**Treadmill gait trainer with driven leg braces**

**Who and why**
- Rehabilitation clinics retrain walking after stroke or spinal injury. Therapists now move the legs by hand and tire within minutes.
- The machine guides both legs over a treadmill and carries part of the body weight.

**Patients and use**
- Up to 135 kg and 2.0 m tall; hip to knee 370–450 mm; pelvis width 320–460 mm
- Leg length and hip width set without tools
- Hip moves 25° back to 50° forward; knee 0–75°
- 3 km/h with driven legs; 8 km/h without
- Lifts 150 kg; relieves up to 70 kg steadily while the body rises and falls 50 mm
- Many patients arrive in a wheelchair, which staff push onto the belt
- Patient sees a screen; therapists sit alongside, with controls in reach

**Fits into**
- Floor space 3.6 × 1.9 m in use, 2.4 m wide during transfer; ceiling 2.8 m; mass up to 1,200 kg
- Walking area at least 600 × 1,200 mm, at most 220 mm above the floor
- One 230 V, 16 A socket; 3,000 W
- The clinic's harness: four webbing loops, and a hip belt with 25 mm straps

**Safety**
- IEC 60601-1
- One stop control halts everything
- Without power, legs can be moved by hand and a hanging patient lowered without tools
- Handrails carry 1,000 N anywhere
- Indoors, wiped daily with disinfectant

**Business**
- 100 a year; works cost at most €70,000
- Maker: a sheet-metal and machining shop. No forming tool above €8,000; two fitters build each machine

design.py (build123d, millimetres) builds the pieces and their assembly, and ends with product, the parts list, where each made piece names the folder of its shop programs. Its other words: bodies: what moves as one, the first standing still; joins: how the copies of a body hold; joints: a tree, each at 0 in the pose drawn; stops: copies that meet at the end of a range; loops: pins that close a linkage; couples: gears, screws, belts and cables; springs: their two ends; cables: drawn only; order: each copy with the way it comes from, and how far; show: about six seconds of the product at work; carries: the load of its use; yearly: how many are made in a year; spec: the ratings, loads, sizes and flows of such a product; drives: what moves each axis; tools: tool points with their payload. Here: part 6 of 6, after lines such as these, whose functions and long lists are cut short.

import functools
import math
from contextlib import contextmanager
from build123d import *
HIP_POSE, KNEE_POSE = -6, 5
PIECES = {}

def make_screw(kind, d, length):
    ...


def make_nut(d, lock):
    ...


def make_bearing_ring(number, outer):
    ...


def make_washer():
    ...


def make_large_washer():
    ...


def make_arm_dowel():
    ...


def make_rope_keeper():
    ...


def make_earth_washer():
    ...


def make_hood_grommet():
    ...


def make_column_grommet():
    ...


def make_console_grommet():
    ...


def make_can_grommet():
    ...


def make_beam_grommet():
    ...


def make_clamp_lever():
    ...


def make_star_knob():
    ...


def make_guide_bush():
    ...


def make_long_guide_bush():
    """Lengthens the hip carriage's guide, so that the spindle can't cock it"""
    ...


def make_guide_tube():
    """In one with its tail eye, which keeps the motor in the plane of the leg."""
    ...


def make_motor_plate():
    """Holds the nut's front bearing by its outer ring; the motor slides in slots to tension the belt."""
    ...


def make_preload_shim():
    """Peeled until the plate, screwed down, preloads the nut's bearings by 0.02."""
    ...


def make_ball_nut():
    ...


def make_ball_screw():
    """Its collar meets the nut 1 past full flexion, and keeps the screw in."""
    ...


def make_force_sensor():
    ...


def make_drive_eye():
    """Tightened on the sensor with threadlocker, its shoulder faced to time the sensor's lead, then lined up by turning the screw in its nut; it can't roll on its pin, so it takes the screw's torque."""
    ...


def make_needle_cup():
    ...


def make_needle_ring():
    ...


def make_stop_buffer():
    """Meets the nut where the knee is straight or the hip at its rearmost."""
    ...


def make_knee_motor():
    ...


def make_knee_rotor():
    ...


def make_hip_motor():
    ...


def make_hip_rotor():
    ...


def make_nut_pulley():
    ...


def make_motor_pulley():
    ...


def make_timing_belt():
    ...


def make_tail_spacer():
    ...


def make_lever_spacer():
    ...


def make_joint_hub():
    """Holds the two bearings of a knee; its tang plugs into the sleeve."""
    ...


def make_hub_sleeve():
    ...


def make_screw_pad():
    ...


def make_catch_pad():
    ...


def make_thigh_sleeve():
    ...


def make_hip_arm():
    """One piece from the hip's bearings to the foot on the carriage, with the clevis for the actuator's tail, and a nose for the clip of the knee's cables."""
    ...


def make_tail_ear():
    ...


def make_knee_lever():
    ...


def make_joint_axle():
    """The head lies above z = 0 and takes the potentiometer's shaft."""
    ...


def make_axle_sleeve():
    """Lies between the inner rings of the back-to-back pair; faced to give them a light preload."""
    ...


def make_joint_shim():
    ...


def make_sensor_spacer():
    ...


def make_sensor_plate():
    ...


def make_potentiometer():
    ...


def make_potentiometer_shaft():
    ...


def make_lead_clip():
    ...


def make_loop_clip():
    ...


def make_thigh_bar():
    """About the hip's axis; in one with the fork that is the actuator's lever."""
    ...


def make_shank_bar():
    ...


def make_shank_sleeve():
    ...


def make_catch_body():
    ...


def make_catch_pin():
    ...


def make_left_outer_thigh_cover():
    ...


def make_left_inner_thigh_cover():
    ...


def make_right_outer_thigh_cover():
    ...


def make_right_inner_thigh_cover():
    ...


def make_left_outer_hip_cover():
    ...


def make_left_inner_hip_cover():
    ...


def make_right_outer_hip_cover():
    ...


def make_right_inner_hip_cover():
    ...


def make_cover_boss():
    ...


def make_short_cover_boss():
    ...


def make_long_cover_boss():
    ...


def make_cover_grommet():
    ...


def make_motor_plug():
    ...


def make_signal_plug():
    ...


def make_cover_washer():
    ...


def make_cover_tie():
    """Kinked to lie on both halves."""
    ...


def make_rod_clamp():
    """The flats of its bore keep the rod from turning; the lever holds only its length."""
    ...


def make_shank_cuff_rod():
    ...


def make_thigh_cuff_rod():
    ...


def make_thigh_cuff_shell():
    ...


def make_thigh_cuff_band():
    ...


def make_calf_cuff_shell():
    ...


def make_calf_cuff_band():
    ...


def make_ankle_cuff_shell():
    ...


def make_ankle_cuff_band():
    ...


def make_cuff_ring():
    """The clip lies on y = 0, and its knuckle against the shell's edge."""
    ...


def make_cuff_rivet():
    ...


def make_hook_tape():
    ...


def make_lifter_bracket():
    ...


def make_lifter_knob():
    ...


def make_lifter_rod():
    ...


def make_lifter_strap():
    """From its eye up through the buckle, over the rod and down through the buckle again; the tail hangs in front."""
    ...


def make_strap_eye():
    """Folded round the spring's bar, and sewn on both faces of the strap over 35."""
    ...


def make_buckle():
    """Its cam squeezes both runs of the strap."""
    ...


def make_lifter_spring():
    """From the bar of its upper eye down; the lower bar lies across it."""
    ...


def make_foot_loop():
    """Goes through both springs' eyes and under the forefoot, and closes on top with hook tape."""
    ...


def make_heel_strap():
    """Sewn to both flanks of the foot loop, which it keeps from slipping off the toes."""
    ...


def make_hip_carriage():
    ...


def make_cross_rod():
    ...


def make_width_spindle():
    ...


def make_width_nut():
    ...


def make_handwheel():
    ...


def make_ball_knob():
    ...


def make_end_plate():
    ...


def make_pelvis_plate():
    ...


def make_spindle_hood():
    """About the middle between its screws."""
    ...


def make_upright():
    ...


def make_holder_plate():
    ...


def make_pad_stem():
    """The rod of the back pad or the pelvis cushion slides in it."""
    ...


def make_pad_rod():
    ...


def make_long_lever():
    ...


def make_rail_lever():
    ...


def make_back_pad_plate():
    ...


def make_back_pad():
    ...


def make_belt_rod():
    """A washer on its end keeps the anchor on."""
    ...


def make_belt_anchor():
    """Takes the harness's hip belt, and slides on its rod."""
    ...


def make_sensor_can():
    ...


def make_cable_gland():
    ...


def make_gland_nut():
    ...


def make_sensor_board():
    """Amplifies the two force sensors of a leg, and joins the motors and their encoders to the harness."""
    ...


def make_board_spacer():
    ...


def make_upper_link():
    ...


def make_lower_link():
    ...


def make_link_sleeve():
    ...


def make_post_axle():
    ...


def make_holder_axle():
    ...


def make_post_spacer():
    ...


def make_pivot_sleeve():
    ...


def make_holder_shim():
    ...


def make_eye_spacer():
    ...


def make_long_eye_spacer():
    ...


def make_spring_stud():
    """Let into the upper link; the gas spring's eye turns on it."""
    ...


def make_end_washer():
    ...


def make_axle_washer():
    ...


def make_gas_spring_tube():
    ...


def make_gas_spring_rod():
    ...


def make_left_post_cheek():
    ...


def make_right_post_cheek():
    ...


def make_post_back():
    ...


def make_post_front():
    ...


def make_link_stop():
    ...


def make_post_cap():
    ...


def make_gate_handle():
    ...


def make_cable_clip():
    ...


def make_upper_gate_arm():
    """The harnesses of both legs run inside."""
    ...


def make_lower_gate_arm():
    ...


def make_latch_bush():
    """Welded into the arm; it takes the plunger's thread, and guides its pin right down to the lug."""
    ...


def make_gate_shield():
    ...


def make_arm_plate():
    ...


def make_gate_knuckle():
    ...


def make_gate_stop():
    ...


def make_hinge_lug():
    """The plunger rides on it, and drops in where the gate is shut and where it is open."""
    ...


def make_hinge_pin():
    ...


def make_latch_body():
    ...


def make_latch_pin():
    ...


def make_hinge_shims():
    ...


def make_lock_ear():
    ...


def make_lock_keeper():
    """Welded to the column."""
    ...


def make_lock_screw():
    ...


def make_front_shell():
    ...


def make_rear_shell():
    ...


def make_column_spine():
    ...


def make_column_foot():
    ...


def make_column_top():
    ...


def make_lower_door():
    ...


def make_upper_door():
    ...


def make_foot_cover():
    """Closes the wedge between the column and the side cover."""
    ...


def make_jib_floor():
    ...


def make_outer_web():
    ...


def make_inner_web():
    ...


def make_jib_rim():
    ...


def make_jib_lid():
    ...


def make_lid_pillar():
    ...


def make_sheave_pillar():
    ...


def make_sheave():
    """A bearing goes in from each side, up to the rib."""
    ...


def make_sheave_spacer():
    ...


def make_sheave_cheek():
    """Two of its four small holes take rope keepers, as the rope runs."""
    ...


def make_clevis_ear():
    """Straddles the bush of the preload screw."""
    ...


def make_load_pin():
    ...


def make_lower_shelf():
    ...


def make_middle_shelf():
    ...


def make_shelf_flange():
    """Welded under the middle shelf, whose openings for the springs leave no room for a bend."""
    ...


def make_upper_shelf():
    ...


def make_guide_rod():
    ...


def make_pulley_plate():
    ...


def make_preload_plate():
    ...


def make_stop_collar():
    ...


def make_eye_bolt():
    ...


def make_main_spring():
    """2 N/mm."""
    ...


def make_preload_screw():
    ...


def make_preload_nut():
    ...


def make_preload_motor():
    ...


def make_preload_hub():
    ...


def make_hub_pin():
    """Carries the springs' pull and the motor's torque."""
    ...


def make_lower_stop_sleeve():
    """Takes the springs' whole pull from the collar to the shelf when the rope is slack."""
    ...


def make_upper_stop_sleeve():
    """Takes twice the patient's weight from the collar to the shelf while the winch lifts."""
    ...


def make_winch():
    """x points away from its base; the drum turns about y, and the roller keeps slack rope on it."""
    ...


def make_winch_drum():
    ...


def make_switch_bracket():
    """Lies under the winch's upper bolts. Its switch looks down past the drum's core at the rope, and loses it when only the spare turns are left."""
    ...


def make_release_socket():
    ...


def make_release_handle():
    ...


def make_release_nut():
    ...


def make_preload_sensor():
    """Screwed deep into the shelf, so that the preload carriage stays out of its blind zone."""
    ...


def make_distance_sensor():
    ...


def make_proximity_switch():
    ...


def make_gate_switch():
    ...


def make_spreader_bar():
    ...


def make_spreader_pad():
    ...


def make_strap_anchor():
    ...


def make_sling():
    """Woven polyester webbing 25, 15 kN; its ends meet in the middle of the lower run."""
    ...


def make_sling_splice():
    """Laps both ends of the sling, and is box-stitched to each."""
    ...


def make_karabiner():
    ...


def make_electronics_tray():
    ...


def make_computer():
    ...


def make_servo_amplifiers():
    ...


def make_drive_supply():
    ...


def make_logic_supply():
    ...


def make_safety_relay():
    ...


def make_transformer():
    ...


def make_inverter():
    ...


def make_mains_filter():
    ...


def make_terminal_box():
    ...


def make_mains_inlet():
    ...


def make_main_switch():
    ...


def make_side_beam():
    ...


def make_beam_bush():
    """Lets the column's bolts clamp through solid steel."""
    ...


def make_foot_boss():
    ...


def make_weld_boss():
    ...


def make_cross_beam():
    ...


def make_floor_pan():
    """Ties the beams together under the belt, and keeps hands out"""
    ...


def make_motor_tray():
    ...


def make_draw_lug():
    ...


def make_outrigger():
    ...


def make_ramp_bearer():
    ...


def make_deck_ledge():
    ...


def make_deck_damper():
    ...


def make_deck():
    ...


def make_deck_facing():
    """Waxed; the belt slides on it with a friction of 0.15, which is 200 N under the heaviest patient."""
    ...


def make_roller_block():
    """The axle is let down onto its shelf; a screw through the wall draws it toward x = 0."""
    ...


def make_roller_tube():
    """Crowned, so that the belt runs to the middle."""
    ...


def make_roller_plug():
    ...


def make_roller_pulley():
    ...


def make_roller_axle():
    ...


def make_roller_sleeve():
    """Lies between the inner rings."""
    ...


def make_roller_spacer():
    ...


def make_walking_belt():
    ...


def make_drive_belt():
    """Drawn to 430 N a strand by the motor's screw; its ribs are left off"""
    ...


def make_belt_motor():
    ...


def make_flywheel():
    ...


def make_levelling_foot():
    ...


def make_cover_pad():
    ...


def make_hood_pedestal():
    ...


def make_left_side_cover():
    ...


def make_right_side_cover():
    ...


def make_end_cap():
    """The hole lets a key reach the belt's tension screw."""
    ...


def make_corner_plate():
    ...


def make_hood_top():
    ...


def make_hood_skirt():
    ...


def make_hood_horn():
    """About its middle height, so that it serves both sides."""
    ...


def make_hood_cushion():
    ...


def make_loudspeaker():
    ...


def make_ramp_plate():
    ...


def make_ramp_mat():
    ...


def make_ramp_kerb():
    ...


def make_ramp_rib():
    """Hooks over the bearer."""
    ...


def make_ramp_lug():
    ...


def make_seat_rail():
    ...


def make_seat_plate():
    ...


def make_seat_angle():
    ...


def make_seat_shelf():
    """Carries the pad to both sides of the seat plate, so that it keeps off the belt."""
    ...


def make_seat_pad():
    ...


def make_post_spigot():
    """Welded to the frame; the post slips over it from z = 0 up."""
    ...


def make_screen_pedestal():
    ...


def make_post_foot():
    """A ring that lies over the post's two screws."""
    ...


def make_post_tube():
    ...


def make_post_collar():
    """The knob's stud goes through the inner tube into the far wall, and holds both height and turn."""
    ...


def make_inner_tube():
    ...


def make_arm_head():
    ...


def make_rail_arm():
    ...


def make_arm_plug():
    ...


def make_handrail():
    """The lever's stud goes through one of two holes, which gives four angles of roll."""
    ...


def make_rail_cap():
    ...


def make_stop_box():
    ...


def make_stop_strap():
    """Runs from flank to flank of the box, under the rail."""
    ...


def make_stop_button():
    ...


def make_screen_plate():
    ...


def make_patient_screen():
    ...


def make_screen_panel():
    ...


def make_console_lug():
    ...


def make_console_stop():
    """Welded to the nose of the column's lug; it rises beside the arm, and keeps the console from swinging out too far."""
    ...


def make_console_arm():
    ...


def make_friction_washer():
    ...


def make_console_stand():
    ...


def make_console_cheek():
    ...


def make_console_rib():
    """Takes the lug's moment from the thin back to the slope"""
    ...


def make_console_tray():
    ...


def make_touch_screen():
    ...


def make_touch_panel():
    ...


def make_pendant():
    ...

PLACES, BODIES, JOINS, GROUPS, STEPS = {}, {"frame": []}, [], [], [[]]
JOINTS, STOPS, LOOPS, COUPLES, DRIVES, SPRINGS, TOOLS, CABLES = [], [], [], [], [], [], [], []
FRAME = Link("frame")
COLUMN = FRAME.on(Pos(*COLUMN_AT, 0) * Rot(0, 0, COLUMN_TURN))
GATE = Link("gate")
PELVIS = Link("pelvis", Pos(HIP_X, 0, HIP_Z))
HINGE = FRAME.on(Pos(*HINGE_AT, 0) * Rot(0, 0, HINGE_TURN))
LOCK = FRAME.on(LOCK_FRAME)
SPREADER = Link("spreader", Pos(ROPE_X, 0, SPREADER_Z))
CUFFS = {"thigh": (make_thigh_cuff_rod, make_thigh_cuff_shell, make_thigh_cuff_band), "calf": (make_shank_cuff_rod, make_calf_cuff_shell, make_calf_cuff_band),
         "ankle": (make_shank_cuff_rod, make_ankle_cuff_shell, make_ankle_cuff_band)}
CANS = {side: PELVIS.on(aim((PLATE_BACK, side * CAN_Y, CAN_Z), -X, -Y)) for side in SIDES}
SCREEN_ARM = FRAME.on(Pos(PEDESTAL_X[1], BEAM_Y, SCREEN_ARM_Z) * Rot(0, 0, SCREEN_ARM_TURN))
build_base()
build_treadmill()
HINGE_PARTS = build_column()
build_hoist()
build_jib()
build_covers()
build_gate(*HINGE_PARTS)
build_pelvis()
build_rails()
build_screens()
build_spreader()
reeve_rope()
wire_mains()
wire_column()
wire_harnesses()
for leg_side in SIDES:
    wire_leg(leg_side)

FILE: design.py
GAIT = [(25, 5, -15, 10), (5, 12, 8, 60), (-15, 10, 25, 5), (8, 60, 5, 12)]  # hip and knee of each leg at four moments of a stride
WALK_LIFT, RAISED = 100, -110


def stride(k):
    """The legs step with the belt, the winch lets the patient down onto it, and the force drive follows the bob of the pelvis."""
    hip, knee, other_hip, other_knee = GAIT[k % 4]
    return {"left hip": hip - HIP_POSE, "left knee": knee - KNEE_POSE, "right hip": other_hip - HIP_POSE, "right knee": other_knee - KNEE_POSE,
            "lift": WALK_LIFT + 2 * (k % 2), "belt": 400 * (k + 1), "drum": RAISED + 40 * (k + 1), "force stroke": 8 * (-1) ** k}


if __name__ == "__main__":
    assembly = Compound(children=[
        *[at * make_side_beam() for at in PLACES["Side beam"]],  # Side beam
        *[at * make_cross_beam() for at in PLACES["Cross beam"]],  # Cross beam
        *[at * make_motor_tray() for at in PLACES["Motor tray"]],  # Motor tray
        *[at * make_floor_pan() for at in PLACES["Floor pan"]],  # Floor pan
        *[at * make_draw_lug() for at in PLACES["Draw lug"]],  # Draw lug
        *[at * make_outrigger() for at in PLACES["Outrigger"]],  # Outrigger
        *[at * make_ramp_bearer() for at in PLACES["Ramp bearer"]],  # Ramp bearer
        *[at * make_ramp_lug() for at in PLACES["Ramp lug"]],  # Ramp lug
        *[at * make_deck_ledge() for at in PLACES["Deck ledge"]],  # Deck ledge
        *[at * make_roller_block() for at in PLACES["Roller block"]],  # Roller block
        *[at * make_cover_pad() for at in PLACES["Cover pad"]],  # Cover pad
        *[at * make_post_spigot() for at in PLACES["Post spigot"]],  # Post spigot
        *[at * make_hood_pedestal() for at in PLACES["Hood pedestal"]],  # Hood pedestal
        *[at * make_foot_boss() for at in PLACES["Foot boss"]],  # Foot boss
        *[at * make_seat_rail() for at in PLACES["Seat rail"]],  # Seat rail
        *[at * make_screen_pedestal() for at in PLACES["Screen pedestal"]],  # Screen pedestal
        *[at * make_beam_bush() for at in PLACES["Beam bush"]],  # Beam bush
        *[at * make_beam_grommet() for at in PLACES["Beam grommet"]],  # Beam grommet
        *[at * make_levelling_foot() for at in PLACES["Levelling foot"]],  # Levelling foot
        *[at * make_deck_damper() for at in PLACES["Deck damper"]],  # Deck damper
        *[at * make_deck() for at in PLACES["Deck"]],  # Deck
        *[at * make_deck_facing() for at in PLACES["Deck facing"]],  # Deck facing
        *[at * make_walking_belt() for at in PLACES["Walking belt"]],  # Walking belt
        *[at * make_roller_tube() for at in PLACES["Roller tube"]],  # Roller tube
        *[at * make_roller_plug() for at in PLACES["Roller plug"]],  # Roller plug
        *[at * make_roller_sleeve() for at in PLACES["Roller sleeve"]],  # Roller sleeve
        *[at * make_bearing_ring("6204", True) for at in PLACES["Bearing 6204 outer"]],  # Bearing 6204 outer
        *[at * make_bearing_ring("6204", False) for at in PLACES["Bearing 6204 inner"]],  # Bearing 6204 inner
        *[at * make_roller_axle() for at in PLACES["Roller axle"]],  # Roller axle
        *[at * make_roller_spacer() for at in PLACES["Roller spacer"]],  # Roller spacer
        *[at * make_roller_pulley() for at in PLACES["Roller pulley"]],  # Roller pulley
        *[at * make_drive_belt() for at in PLACES["Drive belt"]],  # Drive belt
        *[at * make_screw("Cap", 8, 50) for at in PLACES["Cap screw M8x50"]],  # Cap screw M8x50
        *[at * make_screw("Cap", 8, 35) for at in PLACES["Cap screw M8x35"]],  # Cap screw M8x35
        *[at * make_screw("Button", 8, 50) for at in PLACES["Button screw M8x50"]],  # Button screw M8x50
        *[at * make_belt_motor() for at in PLACES["Belt motor"]],  # Belt motor
        *[at * make_flywheel() for at in PLACES["Flywheel"]],  # Flywheel
        *[at * make_screw("Cap", 8, 45) for at in PLACES["Cap screw M8x45"]],  # Cap screw M8x45
        *[at * make_large_washer() for at in PLACES["Washer M8"]],  # Washer M8
        *[at * make_screw("Cap", 8, 20) for at in PLACES["Cap screw M8x20"]],  # Cap screw M8x20
        *[at * make_transformer() for at in PLACES["Transformer"]],  # Transformer
        *[at * make_screw("Cap", 5, 8) for at in PLACES["Cap screw M5x8"]],  # Cap screw M5x8
        *[at * make_inverter() for at in PLACES["Inverter"]],  # Inverter
        *[at * make_mains_filter() for at in PLACES["Mains filter"]],  # Mains filter
        *[at * make_terminal_box() for at in PLACES["Terminal box"]],  # Terminal box
        *[at * make_earth_washer() for at in PLACES["Earth washer"]],  # Earth washer
        *[at * make_screw("Cap", 5, 6) for at in PLACES["Cap screw M5x6"]],  # Cap screw M5x6
        *[at * make_column_foot() for at in PLACES["Column foot"]],  # Column foot
        *[at * make_front_shell() for at in PLACES["Front shell"]],  # Front shell
        *[at * make_rear_shell() for at in PLACES["Rear shell"]],  # Rear shell
        *[at * make_column_spine() for at in PLACES["Column spine"]],  # Column spine
        *[at * make_column_top() for at in PLACES["Column top"]],  # Column top
        *[at * make_hinge_lug() for at in PLACES["Hinge lug"]],  # Hinge lug
        *[at * make_gate_stop() for at in PLACES["Gate stop"]],  # Gate stop
        *[at * make_lock_keeper() for at in PLACES["Lock keeper"]],  # Lock keeper
        *[at * make_console_lug() for at in PLACES["Console lug"]],  # Console lug
        *[at * make_console_stop() for at in PLACES["Console stop"]],  # Console stop
        *[at * make_foot_cover() for at in PLACES["Foot cover"]],  # Foot cover
        *[at * make_column_grommet() for at in PLACES["Column grommet"]],  # Column grommet
        *[at * make_gate_switch() for at in PLACES["Gate switch"]],  # Gate switch
        *[at * make_screw("Cap", 12, 140) for at in PLACES["Cap screw M12x140"]],  # Cap screw M12x140
        *[at * make_electronics_tray() for at in PLACES["Electronics tray"]],  # Electronics tray
        *[at * make_screw("Button", 6, 16) for at in PLACES["Button screw M6x16"]],  # Button screw M6x16
        *[at * make_computer() for at in PLACES["Real-time computer"]],  # Real-time computer
        *[at * make_servo_amplifiers() for at in PLACES["Servo amplifiers"]],  # Servo amplifiers
        *[at * make_drive_supply() for at in PLACES["Drive supply"]],  # Drive supply
        *[at * make_logic_supply() for at in PLACES["Logic supply"]],  # Logic supply
        *[at * make_safety_relay() for at in PLACES["Safety relay"]],  # Safety relay
        *[at * make_lower_shelf() for at in PLACES["Lower shelf"]],  # Lower shelf
        *[at * make_guide_rod() for at in PLACES["Guide rod"]],  # Guide rod
        *[at * make_screw("Cap", 8, 25) for at in PLACES["Cap screw M8x25"]],  # Cap screw M8x25
        *[at * make_preload_motor() for at in PLACES["Preload motor"]],  # Preload motor
        *[at * make_preload_hub() for at in PLACES["Preload hub"]],  # Preload hub
        *[at * make_screw("Cap", 6, 18) for at in PLACES["Cap screw M6x18"]],  # Cap screw M6x18
        *[at * make_preload_sensor() for at in PLACES["Preload sensor"]],  # Preload sensor
        *[at * make_distance_sensor() for at in PLACES["Distance sensor"]],  # Distance sensor
        *[at * make_stop_collar() for at in PLACES["Stop collar"]],  # Stop collar
        *[at * make_screw("Set", 6, 6) for at in PLACES["Set screw M6x6"]],  # Set screw M6x6
        *[at * make_preload_plate() for at in PLACES["Preload plate"]],  # Preload plate
        *[at * make_guide_bush() for at in PLACES["Guide bush"]],  # Guide bush
        *[at * make_eye_bolt() for at in PLACES["Eye bolt"]],  # Eye bolt
        *[at * make_preload_nut() for at in PLACES["Preload nut"]],  # Preload nut
        *[at * make_preload_screw() for at in PLACES["Preload screw"]],  # Preload screw
        *[at * make_screw("Cap", 5, 20) for at in PLACES["Cap screw M5x20"]],  # Cap screw M5x20
        *[at * make_hub_pin() for at in PLACES["Hub pin"]],  # Hub pin
        *[at * make_middle_shelf() for at in PLACES["Middle shelf"]],  # Middle shelf
        *[at * make_shelf_flange() for at in PLACES["Shelf flange"]],  # Shelf flange
        *[at * make_clevis_ear() for at in PLACES["Clevis ear"]],  # Clevis ear
        *[at * make_main_spring() for at in PLACES["Main spring"]],  # Main spring
        *[at * make_lower_stop_sleeve() for at in PLACES["Lower stop sleeve"]],  # Lower stop sleeve
        *[at * make_pulley_plate() for at in PLACES["Pulley plate"]],  # Pulley plate
        *[at * make_sheave_cheek() for at in PLACES["Sheave cheek"]],  # Sheave cheek
        *[at * make_sheave() for at in PLACES["Sheave"]],  # Sheave
        *[at * make_sheave_spacer() for at in PLACES["Sheave spacer"]],  # Sheave spacer
        *[at * make_bearing_ring("6301", True) for at in PLACES["Bearing 6301 outer"]],  # Bearing 6301 outer
        *[at * make_bearing_ring("6301", False) for at in PLACES["Bearing 6301 inner"]],  # Bearing 6301 inner
        *[at * make_screw("Cap", 12, 60) for at in PLACES["Cap screw M12x60"]],  # Cap screw M12x60
        *[at * make_nut(12, True) for at in PLACES["Lock nut M12"]],  # Lock nut M12
        *[at * make_rope_keeper() for at in PLACES["Rope keeper"]],  # Rope keeper
        *[at * make_upper_stop_sleeve() for at in PLACES["Upper stop sleeve"]],  # Upper stop sleeve
        *[at * make_upper_shelf() for at in PLACES["Upper shelf"]],  # Upper shelf
        *[at * make_guide_tube() for at in PLACES["Guide tube"]],  # Guide tube
        *[at * make_ball_nut() for at in PLACES["Ball nut"]],  # Ball nut
        *[at * make_ball_screw() for at in PLACES["Ball screw"]],  # Ball screw
        *[at * make_bearing_ring("71805", True) for at in PLACES["Bearing 71805 outer"]],  # Bearing 71805 outer
        *[at * make_bearing_ring("71805", False) for at in PLACES["Bearing 71805 inner"]],  # Bearing 71805 inner
        *[at * make_preload_shim() for at in PLACES["Preload shim"]],  # Preload shim
        *[at * make_motor_plate() for at in PLACES["Motor plate"]],  # Motor plate
        *[at * make_screw("Cap", 3, 14) for at in PLACES["Cap screw M3x14"]],  # Cap screw M3x14
        *[at * make_knee_motor() for at in PLACES["Knee motor"]],  # Knee motor
        *[at * make_knee_rotor() for at in PLACES["Knee rotor"]],  # Knee rotor
        *[at * make_nut_pulley() for at in PLACES["Nut pulley"]],  # Nut pulley
        *[at * make_screw("Set", 3, 4) for at in PLACES["Set screw M3x4"]],  # Set screw M3x4
        *[at * make_motor_pulley() for at in PLACES["Motor pulley"]],  # Motor pulley

        *[at * make_timing_belt() for at in PLACES["Timing belt"]],  # Timing belt
        *[at * make_stop_buffer() for at in PLACES["Stop buffer"]],  # Stop buffer
        *[at * make_force_sensor() for at in PLACES["Force sensor"]],  # Force sensor
        *[at * make_drive_eye() for at in PLACES["Drive eye"]],  # Drive eye
        *[at * make_needle_cup() for at in PLACES["Needle cup"]],  # Needle cup
        *[at * make_needle_ring() for at in PLACES["Needle ring"]],  # Needle ring
        *[at * make_nut(8, True) for at in PLACES["Lock nut M8"]],  # Lock nut M8
        *[at * make_screw("Cap", 10, 20) for at in PLACES["Cap screw M10x20"]],  # Cap screw M10x20
        *[at * make_winch() for at in PLACES["Winch"]],  # Winch
        *[at * make_winch_drum() for at in PLACES["Winch drum"]],  # Winch drum
        *[at * make_switch_bracket() for at in PLACES["Switch bracket"]],  # Switch bracket
        *[at * make_screw("Cap", 10, 25) for at in PLACES["Cap screw M10x25"]],  # Cap screw M10x25
        *[at * make_jib_floor() for at in PLACES["Jib floor"]],  # Jib floor
        *[at * make_sheave_pillar() for at in PLACES["Sheave pillar"]],  # Sheave pillar
        *[at * make_lid_pillar() for at in PLACES["Lid pillar"]],  # Lid pillar
        *[at * make_outer_web() for at in PLACES["Outer web"]],  # Outer web
        *[at * make_inner_web() for at in PLACES["Inner web"]],  # Inner web
        *[at * make_jib_rim() for at in PLACES["Jib rim"]],  # Jib rim
        *[at * make_screw("Cap", 12, 25) for at in PLACES["Cap screw M12x25"]],  # Cap screw M12x25
        *[at * make_screw("Cap", 12, 55) for at in PLACES["Cap screw M12x55"]],  # Cap screw M12x55
        *[at * make_load_pin() for at in PLACES["Load pin"]],  # Load pin
        *[at * make_proximity_switch() for at in PLACES["Proximity switch"]],  # Proximity switch
        *[at * make_jib_lid() for at in PLACES["Jib lid"]],  # Jib lid
        *[at * make_screw("Button", 6, 12) for at in PLACES["Button screw M6x12"]],  # Button screw M6x12
        *[at * make_lower_door() for at in PLACES["Lower door"]],  # Lower door
        *[at * make_weld_boss() for at in PLACES["Weld boss"]],  # Weld boss
        *[at * make_screw("Button", 5, 8) for at in PLACES["Button screw M5x8"]],  # Button screw M5x8
        *[at * make_upper_door() for at in PLACES["Upper door"]],  # Upper door
        *[at * make_release_socket() for at in PLACES["Release socket"]],  # Release socket
        *[at * make_release_handle() for at in PLACES["Release handle"]],  # Release handle
        *[at * make_release_nut() for at in PLACES["Release nut"]],  # Release nut
        *[at * make_left_side_cover() for at in PLACES["Left side cover"]],  # Left side cover
        *[at * make_end_cap() for at in PLACES["End cap"]],  # End cap
        *[at * make_corner_plate() for at in PLACES["Corner plate"]],  # Corner plate
        *[at * make_screw("Button", 10, 20) for at in PLACES["Button screw M10x20"]],  # Button screw M10x20
        *[at * make_right_side_cover() for at in PLACES["Right side cover"]],  # Right side cover
        *[at * make_hood_top() for at in PLACES["Hood top"]],  # Hood top
        *[at * make_hood_skirt() for at in PLACES["Hood skirt"]],  # Hood skirt
        *[at * make_hood_horn() for at in PLACES["Hood horn"]],  # Hood horn
        *[at * make_mains_inlet() for at in PLACES["Mains inlet"]],  # Mains inlet
        *[at * make_main_switch() for at in PLACES["Main switch"]],  # Main switch
        *[at * make_hood_grommet() for at in PLACES["Hood grommet"]],  # Hood grommet
        *[at * make_hood_cushion() for at in PLACES["Hood cushion"]],  # Hood cushion
        *[at * make_loudspeaker() for at in PLACES["Loudspeaker"]],  # Loudspeaker
        *[at * make_ramp_plate() for at in PLACES["Ramp plate"]],  # Ramp plate
        *[at * make_ramp_rib() for at in PLACES["Ramp rib"]],  # Ramp rib
        *[at * make_ramp_kerb() for at in PLACES["Ramp kerb"]],  # Ramp kerb
        *[at * make_ramp_mat() for at in PLACES["Ramp mat"]],  # Ramp mat
        *[at * make_seat_plate() for at in PLACES["Seat plate"]],  # Seat plate
        *[at * make_screw("Button", 8, 20) for at in PLACES["Button screw M8x20"]],  # Button screw M8x20
        *[at * make_seat_angle() for at in PLACES["Seat angle"]],  # Seat angle
        *[at * make_seat_shelf() for at in PLACES["Seat shelf"]],  # Seat shelf
        *[at * make_screw("Button", 8, 16) for at in PLACES["Button screw M8x16"]],  # Button screw M8x16
        *[at * make_seat_pad() for at in PLACES["Seat pad"]],  # Seat pad
        *[at * make_right_post_cheek() for at in PLACES["Right post cheek"]],  # Right post cheek
        *[at * make_link_stop() for at in PLACES["Link stop"]],  # Link stop
        *[at * make_post_back() for at in PLACES["Post back"]],  # Post back
        *[at * make_post_front() for at in PLACES["Post front"]],  # Post front
        *[at * make_left_post_cheek() for at in PLACES["Left post cheek"]],  # Left post cheek
        *[at * make_arm_plate() for at in PLACES["Arm plate"]],  # Arm plate
        *[at * make_lower_gate_arm() for at in PLACES["Lower gate arm"]],  # Lower gate arm
        *[at * make_upper_gate_arm() for at in PLACES["Upper gate arm"]],  # Upper gate arm
        *[at * make_gate_knuckle() for at in PLACES["Gate knuckle"]],  # Gate knuckle
        *[at * make_latch_bush() for at in PLACES["Latch bush"]],  # Latch bush
        *[at * make_lock_ear() for at in PLACES["Lock ear"]],  # Lock ear
        *[at * make_gate_shield() for at in PLACES["Gate shield"]],  # Gate shield
        *[at * make_hinge_shims() for at in PLACES["Hinge shims"]],  # Hinge shims
        *[at * make_hinge_pin() for at in PLACES["Hinge pin"]],  # Hinge pin
        *[at * make_end_washer() for at in PLACES["End washer"]],  # End washer
        *[at * make_latch_body() for at in PLACES["Latch body"]],  # Latch body
        *[at * make_latch_pin() for at in PLACES["Latch pin"]],  # Latch pin
        *[at * make_lock_screw() for at in PLACES["Lock screw"]],  # Lock screw
        *[at * make_post_axle() for at in PLACES["Post axle"]],  # Post axle
        *[at * make_axle_washer() for at in PLACES["Axle washer"]],  # Axle washer
        *[at * make_upper_link() for at in PLACES["Upper link"]],  # Upper link
        *[at * make_link_sleeve() for at in PLACES["Link sleeve"]],  # Link sleeve
        *[at * make_bearing_ring("6002", True) for at in PLACES["Bearing 6002 outer"]],  # Bearing 6002 outer
        *[at * make_bearing_ring("6002", False) for at in PLACES["Bearing 6002 inner"]],  # Bearing 6002 inner
        *[at * make_pivot_sleeve() for at in PLACES["Pivot sleeve"]],  # Pivot sleeve
        *[at * make_spring_stud() for at in PLACES["Spring stud"]],  # Spring stud
        *[at * make_gas_spring_tube() for at in PLACES["Gas spring tube"]],  # Gas spring tube
        *[at * make_gas_spring_rod() for at in PLACES["Gas spring rod"]],  # Gas spring rod
        *[at * make_screw("Button", 8, 45) for at in PLACES["Button screw M8x45"]],  # Button screw M8x45
        *[at * make_post_spacer() for at in PLACES["Post spacer"]],  # Post spacer
        *[at * make_eye_spacer() for at in PLACES["Eye spacer"]],  # Eye spacer
        *[at * make_long_eye_spacer() for at in PLACES["Long eye spacer"]],  # Long eye spacer
        *[at * make_lower_link() for at in PLACES["Lower link"]],  # Lower link
        *[at * make_cable_clip() for at in PLACES["Cable clip"]],  # Cable clip
        *[at * make_post_cap() for at in PLACES["Post cap"]],  # Post cap
        *[at * make_washer() for at in PLACES["Washer M6"]],  # Washer M6
        *[at * make_screw("Cap", 6, 12) for at in PLACES["Cap screw M6x12"]],  # Cap screw M6x12
        *[at * make_gate_handle() for at in PLACES["Gate handle"]],  # Gate handle
        *[at * make_screw("Cap", 6, 16) for at in PLACES["Cap screw M6x16"]],  # Cap screw M6x16
        *[at * make_upright() for at in PLACES["Upright"]],  # Upright
        *[at * make_holder_plate() for at in PLACES["Holder plate"]],  # Holder plate
        *[at * make_pelvis_plate() for at in PLACES["Pelvis plate"]],  # Pelvis plate
        *[at * make_screw("Button", 8, 25) for at in PLACES["Button screw M8x25"]],  # Button screw M8x25
        *[at * make_pad_stem() for at in PLACES["Pad stem"]],  # Pad stem
        *[at * make_screw("Cap", 8, 60) for at in PLACES["Cap screw M8x60"]],  # Cap screw M8x60
        *[at * make_holder_shim() for at in PLACES["Holder shim"]],  # Holder shim
        *[at * make_holder_axle() for at in PLACES["Holder axle"]],  # Holder axle
        *[at * make_width_spindle() for at in PLACES["Width spindle"]],  # Width spindle
        *[at * make_width_nut() for at in PLACES["Width nut"]],  # Width nut
        *[at * make_hip_carriage() for at in PLACES["Hip carriage"]],  # Hip carriage
        *[at * make_arm_dowel() for at in PLACES["Arm dowel"]],  # Arm dowel
        *[at * make_hip_arm() for at in PLACES["Hip arm"]],  # Hip arm
        *[at * make_screw("Cap", 8, 55) for at in PLACES["Cap screw M8x55"]],  # Cap screw M8x55
        *[at * make_long_guide_bush() for at in PLACES["Long guide bush"]],  # Long guide bush
        *[at * make_hub_sleeve() for at in PLACES["Hub sleeve"]],  # Hub sleeve
        *[at * make_bearing_ring("30202", True) for at in PLACES["Bearing 30202 outer"]],  # Bearing 30202 outer
        *[at * make_bearing_ring("30202", False) for at in PLACES["Bearing 30202 inner"]],  # Bearing 30202 inner
        *[at * make_axle_sleeve() for at in PLACES["Axle sleeve"]],  # Axle sleeve
        *[at * make_joint_shim() for at in PLACES["Joint shim"]],  # Joint shim
        *[at * make_hip_motor() for at in PLACES["Hip motor"]],  # Hip motor
        *[at * make_hip_rotor() for at in PLACES["Hip rotor"]],  # Hip rotor
        *[at * make_thigh_bar() for at in PLACES["Thigh bar"]],  # Thigh bar
        *[at * make_joint_axle() for at in PLACES["Joint axle"]],  # Joint axle
        *[at * make_lever_spacer() for at in PLACES["Lever spacer"]],  # Lever spacer
        *[at * make_nut(8, False) for at in PLACES["Nut M8"]],  # Nut M8
        *[at * make_sensor_spacer() for at in PLACES["Sensor spacer"]],  # Sensor spacer
        *[at * make_sensor_plate() for at in PLACES["Sensor plate"]],  # Sensor plate
        *[at * make_screw("Button", 5, 30) for at in PLACES["Button screw M5x30"]],  # Button screw M5x30
        *[at * make_potentiometer() for at in PLACES["Potentiometer"]],  # Potentiometer
        *[at * make_potentiometer_shaft() for at in PLACES["Potentiometer shaft"]],  # Potentiometer shaft
        *[at * make_screw("Cap", 3, 6) for at in PLACES["Cap screw M3x6"]],  # Cap screw M3x6
        *[at * make_thigh_sleeve() for at in PLACES["Thigh sleeve"]],  # Thigh sleeve
        *[at * make_tail_ear() for at in PLACES["Tail ear"]],  # Tail ear
        *[at * make_screw_pad() for at in PLACES["Screw pad"]],  # Screw pad
        *[at * make_catch_pad() for at in PLACES["Catch pad"]],  # Catch pad
        *[at * make_rod_clamp() for at in PLACES["Rod clamp"]],  # Rod clamp
        *[at * make_joint_hub() for at in PLACES["Joint hub"]],  # Joint hub
        *[at * make_screw("Button", 5, 12) for at in PLACES["Button screw M5x12"]],  # Button screw M5x12
        *[at * make_lead_clip() for at in PLACES["Lead clip"]],  # Lead clip
        *[at * make_loop_clip() for at in PLACES["Loop clip"]],  # Loop clip
        *[at * make_screw("Button", 5, 25) for at in PLACES["Button screw M5x25"]],  # Button screw M5x25
        *[at * make_catch_body() for at in PLACES["Catch body"]],  # Catch body
        *[at * make_catch_pin() for at in PLACES["Catch pin"]],  # Catch pin
        *[at * make_shank_sleeve() for at in PLACES["Shank sleeve"]],  # Shank sleeve
        *[at * make_knee_lever() for at in PLACES["Knee lever"]],  # Knee lever
        *[at * make_lifter_bracket() for at in PLACES["Lifter bracket"]],  # Lifter bracket
        *[at * make_tail_spacer() for at in PLACES["Tail spacer"]],  # Tail spacer
        *[at * make_shank_bar() for at in PLACES["Shank bar"]],  # Shank bar
        *[at * make_left_inner_thigh_cover() for at in PLACES["Left inner thigh cover"]],  # Left inner thigh cover
        *[at * make_cover_boss() for at in PLACES["Cover boss"]],  # Cover boss
        *[at * make_cover_tie() for at in PLACES["Cover tie"]],  # Cover tie
        *[at * make_cover_grommet() for at in PLACES["Cover grommet"]],  # Cover grommet
        *[at * make_cover_washer() for at in PLACES["Cover washer"]],  # Cover washer
        *[at * make_screw("Button", 4, 25) for at in PLACES["Button screw M4x25"]],  # Button screw M4x25
        *[at * make_screw("Button", 4, 8) for at in PLACES["Button screw M4x8"]],  # Button screw M4x8
        *[at * make_left_outer_thigh_cover() for at in PLACES["Left outer thigh cover"]],  # Left outer thigh cover
        *[at * make_short_cover_boss() for at in PLACES["Short cover boss"]],  # Short cover boss
        *[at * make_screw("Button", 4, 20) for at in PLACES["Button screw M4x20"]],  # Button screw M4x20
        *[at * make_left_inner_hip_cover() for at in PLACES["Left inner hip cover"]],  # Left inner hip cover
        *[at * make_long_cover_boss() for at in PLACES["Long cover boss"]],  # Long cover boss
        *[at * make_screw("Button", 4, 35) for at in PLACES["Button screw M4x35"]],  # Button screw M4x35
        *[at * make_left_outer_hip_cover() for at in PLACES["Left outer hip cover"]],  # Left outer hip cover
        *[at * make_thigh_cuff_rod() for at in PLACES["Thigh cuff rod"]],  # Thigh cuff rod
        *[at * make_clamp_lever() for at in PLACES["Clamp lever"]],  # Clamp lever
        *[at * make_thigh_cuff_shell() for at in PLACES["Thigh cuff shell"]],  # Thigh cuff shell
        *[at * make_cuff_ring() for at in PLACES["Cuff ring"]],  # Cuff ring
        *[at * make_cuff_rivet() for at in PLACES["Cuff rivet"]],  # Cuff rivet
        *[at * make_thigh_cuff_band() for at in PLACES["Thigh cuff band"]],  # Thigh cuff band
        *[at * make_hook_tape() for at in PLACES["Hook tape"]],  # Hook tape
        *[at * make_shank_cuff_rod() for at in PLACES["Shank cuff rod"]],  # Shank cuff rod
        *[at * make_calf_cuff_shell() for at in PLACES["Calf cuff shell"]],  # Calf cuff shell
        *[at * make_calf_cuff_band() for at in PLACES["Calf cuff band"]],  # Calf cuff band
        *[at * make_ankle_cuff_shell() for at in PLACES["Ankle cuff shell"]],  # Ankle cuff shell
        *[at * make_ankle_cuff_band() for at in PLACES["Ankle cuff band"]],  # Ankle cuff band
        *[at * make_lifter_knob() for at in PLACES["Lifter knob"]],  # Lifter knob
        *[at * make_lifter_rod() for at in PLACES["Lifter rod"]],  # Lifter rod
        *[at * make_buckle() for at in PLACES["Buckle"]],  # Buckle
        *[at * make_lifter_strap() for at in PLACES["Lifter strap"]],  # Lifter strap
        *[at * make_lifter_spring() for at in PLACES["Lifter spring"]],  # Lifter spring
        *[at * make_strap_eye() for at in PLACES["Strap eye"]],  # Strap eye
        *[at * make_foot_loop() for at in PLACES["Foot loop"]],  # Foot loop
        *[at * make_heel_strap() for at in PLACES["Heel strap"]],  # Heel strap
        *[at * make_belt_rod() for at in PLACES["Belt rod"]],  # Belt rod
        *[at * make_belt_anchor() for at in PLACES["Belt anchor"]],  # Belt anchor
        *[at * make_screw("Set", 6, 16) for at in PLACES["Set screw M6x16"]],  # Set screw M6x16
        *[at * make_motor_plug() for at in PLACES["Motor plug"]],  # Motor plug
        *[at * make_signal_plug() for at in PLACES["Signal plug"]],  # Signal plug
        *[at * make_screw("Set", 5, 8) for at in PLACES["Set screw M5x8"]],  # Set screw M5x8
        *[at * make_right_inner_thigh_cover() for at in PLACES["Right inner thigh cover"]],  # Right inner thigh cover
        *[at * make_right_outer_thigh_cover() for at in PLACES["Right outer thigh cover"]],  # Right outer thigh cover
        *[at * make_right_inner_hip_cover() for at in PLACES["Right inner hip cover"]],  # Right inner hip cover
        *[at * make_right_outer_hip_cover() for at in PLACES["Right outer hip cover"]],  # Right outer hip cover
        *[at * make_end_plate() for at in PLACES["End plate"]],  # End plate
        *[at * make_cross_rod() for at in PLACES["Cross rod"]],  # Cross rod
        *[at * make_screw("Set", 6, 12) for at in PLACES["Set screw M6x12"]],  # Set screw M6x12
        *[at * make_handwheel() for at in PLACES["Handwheel"]],  # Handwheel
        *[at * make_screw("Set", 5, 6) for at in PLACES["Set screw M5x6"]],  # Set screw M5x6
        *[at * make_ball_knob() for at in PLACES["Ball knob"]],  # Ball knob
        *[at * make_screw("Cap", 6, 20) for at in PLACES["Cap screw M6x20"]],  # Cap screw M6x20
        *[at * make_spindle_hood() for at in PLACES["Spindle hood"]],  # Spindle hood
        *[at * make_screw("Button", 5, 10) for at in PLACES["Button screw M5x10"]],  # Button screw M5x10
        *[at * make_board_spacer() for at in PLACES["Board spacer"]],  # Board spacer
        *[at * make_sensor_board() for at in PLACES["Sensor board"]],  # Sensor board
        *[at * make_sensor_can() for at in PLACES["Sensor can"]],  # Sensor can
        *[at * make_can_grommet() for at in PLACES["Can grommet"]],  # Can grommet
        *[at * make_cable_gland() for at in PLACES["Cable gland"]],  # Cable gland
        *[at * make_gland_nut() for at in PLACES["Gland nut"]],  # Gland nut
        *[at * make_screw("Cap", 5, 12) for at in PLACES["Cap screw M5x12"]],  # Cap screw M5x12
        *[at * make_long_lever() for at in PLACES["Long lever"]],  # Long lever
        *[at * make_pad_rod() for at in PLACES["Pad rod"]],  # Pad rod
        *[at * make_back_pad_plate() for at in PLACES["Back pad plate"]],  # Back pad plate
        *[at * make_back_pad() for at in PLACES["Back pad"]],  # Back pad
        *[at * make_post_tube() for at in PLACES["Post tube"]],  # Post tube
        *[at * make_post_collar() for at in PLACES["Post collar"]],  # Post collar
        *[at * make_post_foot() for at in PLACES["Post foot"]],  # Post foot
        *[at * make_arm_head() for at in PLACES["Arm head"]],  # Arm head
        *[at * make_rail_arm() for at in PLACES["Rail arm"]],  # Rail arm
        *[at * make_inner_tube() for at in PLACES["Inner tube"]],  # Inner tube
        *[at * make_arm_plug() for at in PLACES["Arm plug"]],  # Arm plug
        *[at * make_star_knob() for at in PLACES["Star knob"]],  # Star knob
        *[at * make_handrail() for at in PLACES["Handrail"]],  # Handrail
        *[at * make_rail_cap() for at in PLACES["Rail cap"]],  # Rail cap
        *[at * make_rail_lever() for at in PLACES["Rail lever"]],  # Rail lever
        *[at * make_stop_box() for at in PLACES["Stop box"]],  # Stop box
        *[at * make_stop_button() for at in PLACES["Stop button"]],  # Stop button
        *[at * make_stop_strap() for at in PLACES["Stop strap"]],  # Stop strap
        *[at * make_screen_plate() for at in PLACES["Screen plate"]],  # Screen plate
        *[at * make_patient_screen() for at in PLACES["Patient screen"]],  # Patient screen
        *[at * make_screen_panel() for at in PLACES["Screen panel"]],  # Screen panel
        *[at * make_screw("Cap", 6, 14) for at in PLACES["Cap screw M6x14"]],  # Cap screw M6x14
        *[at * make_friction_washer() for at in PLACES["Friction washer"]],  # Friction washer
        *[at * make_console_arm() for at in PLACES["Console arm"]],  # Console arm
        *[at * make_screw("Cap", 12, 65) for at in PLACES["Cap screw M12x65"]],  # Cap screw M12x65
        *[at * make_console_stand() for at in PLACES["Console stand"]],  # Console stand
        *[at * make_console_cheek() for at in PLACES["Console cheek"]],  # Console cheek
        *[at * make_console_rib() for at in PLACES["Console rib"]],  # Console rib
        *[at * make_console_grommet() for at in PLACES["Console grommet"]],  # Console grommet
        *[at * make_touch_screen() for at in PLACES["Touch screen"]],  # Touch screen
        *[at * make_touch_panel() for at in PLACES["Touch panel"]],  # Touch panel
        *[at * make_screw("Cap", 4, 10) for at in PLACES["Cap screw M4x10"]],  # Cap screw M4x10
        *[at * make_console_tray() for at in PLACES["Console tray"]],  # Console tray
        *[at * make_pendant() for at in PLACES["Pendant"]],  # Pendant
        *[at * make_spreader_bar() for at in PLACES["Spreader bar"]],  # Spreader bar
        *[at * make_spreader_pad() for at in PLACES["Spreader pad"]],  # Spreader pad
        *[at * make_strap_anchor() for at in PLACES["Strap anchor"]],  # Strap anchor
        *[at * make_karabiner() for at in PLACES["Karabiner"]],  # Karabiner
        *[at * make_sling() for at in PLACES["Sling"]],  # Sling
        *[at * make_sling_splice() for at in PLACES["Sling splice"]],  # Sling splice
    ])

product = {
    "name": "Treadmill gait rehabilitation exoskeleton",
    "yearly": 100,
    "pieces": PIECES,
    "bodies": BODIES,
    "joins": JOINS,
    "joints": JOINTS,
    "stops": STOPS,
    "loops": LOOPS,
    "couples": COUPLES,
    "springs": SPRINGS,
    "drives": DRIVES,
    "tools": TOOLS,
    "carries": [{"on": ["Spreader bar-1"], "newtons": 1500}, {"on": ["Deck-1"], "newtons": 1350}, {"on": ["Handrail-1"], "newtons": 1000},
                {"on": ["Handrail-2"], "newtons": 1000}, {"on": ["Ramp plate-1"], "newtons": 1600}, {"on": ["Seat pad-1"], "newtons": 900}],
    # Rails: mains 230 V 13 A passes inlet, switch, fused filter and the 3 kVA isolating transformer; from there run the belt's inverter (1.5 kW), the patient's screen and
    #   loudspeaker (terminal box, black conduit), the drive supply (48 V 31 A) and the logic supply (24 V 10 A). The frame is earthed at a stud beside the filter; the hood has a lead from there, and the column's door one from the rack.
    # 48 V passes the safety relay's contactor (40 A) to the seven-axis amplifier (10 A steady, 30 A peak an axis). Force, preload and winch motors have a cable each in the column,
    #   which carries the encoder and, for the last two, the brake from the amplifier's brake output.
    # Each leg's black harness carries two motor pairs (1.5 mm2) to two XT30 plugs on its sensor board, and 24 V, four analogue signals and both encoders to the board's J1.
    #   From the board each joint has a grey motor cable (XT30, red plug) and a grey signal cable (J2, J3, black plug) for encoder, force sensor and potentiometer.
    # 24 V feeds the computer, the relay, the touch screen and pendant (console port) and the sensor boards. Ultrasonic sensors, load pin and proximity switches go to the computer's analogue cards.
    #   The switch in the jib stops the winch at the top of the lift, and the one at the drum where two turns are left.
    # The belt motor's encoder goes to the inverter, which takes its set speed from the computer and reports the true one (grey cable in the right beam).
    # The stop button's two contacts and the gate switch's two outputs go to the safety relay. It drops the 48 V contactor, which closes the brakes, opens the inverter's
    #   safe torque off (yellow cable in the right beam), and tells the computer. The red handle on the upper door then lets the patient down, by a Bowden cable to the winch.
    "cables": CABLES,
    "order": STEPS[0],
    "show": [{"move": {"lift": WALK_LIFT, "drum": RAISED, "preload": -60}, "seconds": 1.5}] + [{"move": stride(k), "seconds": 0.55} for k in range(8)],
    "spec": {"size": [3590, 1765, 2525], "grams": 1025000, "volts": 230, "watts": 3000},
}
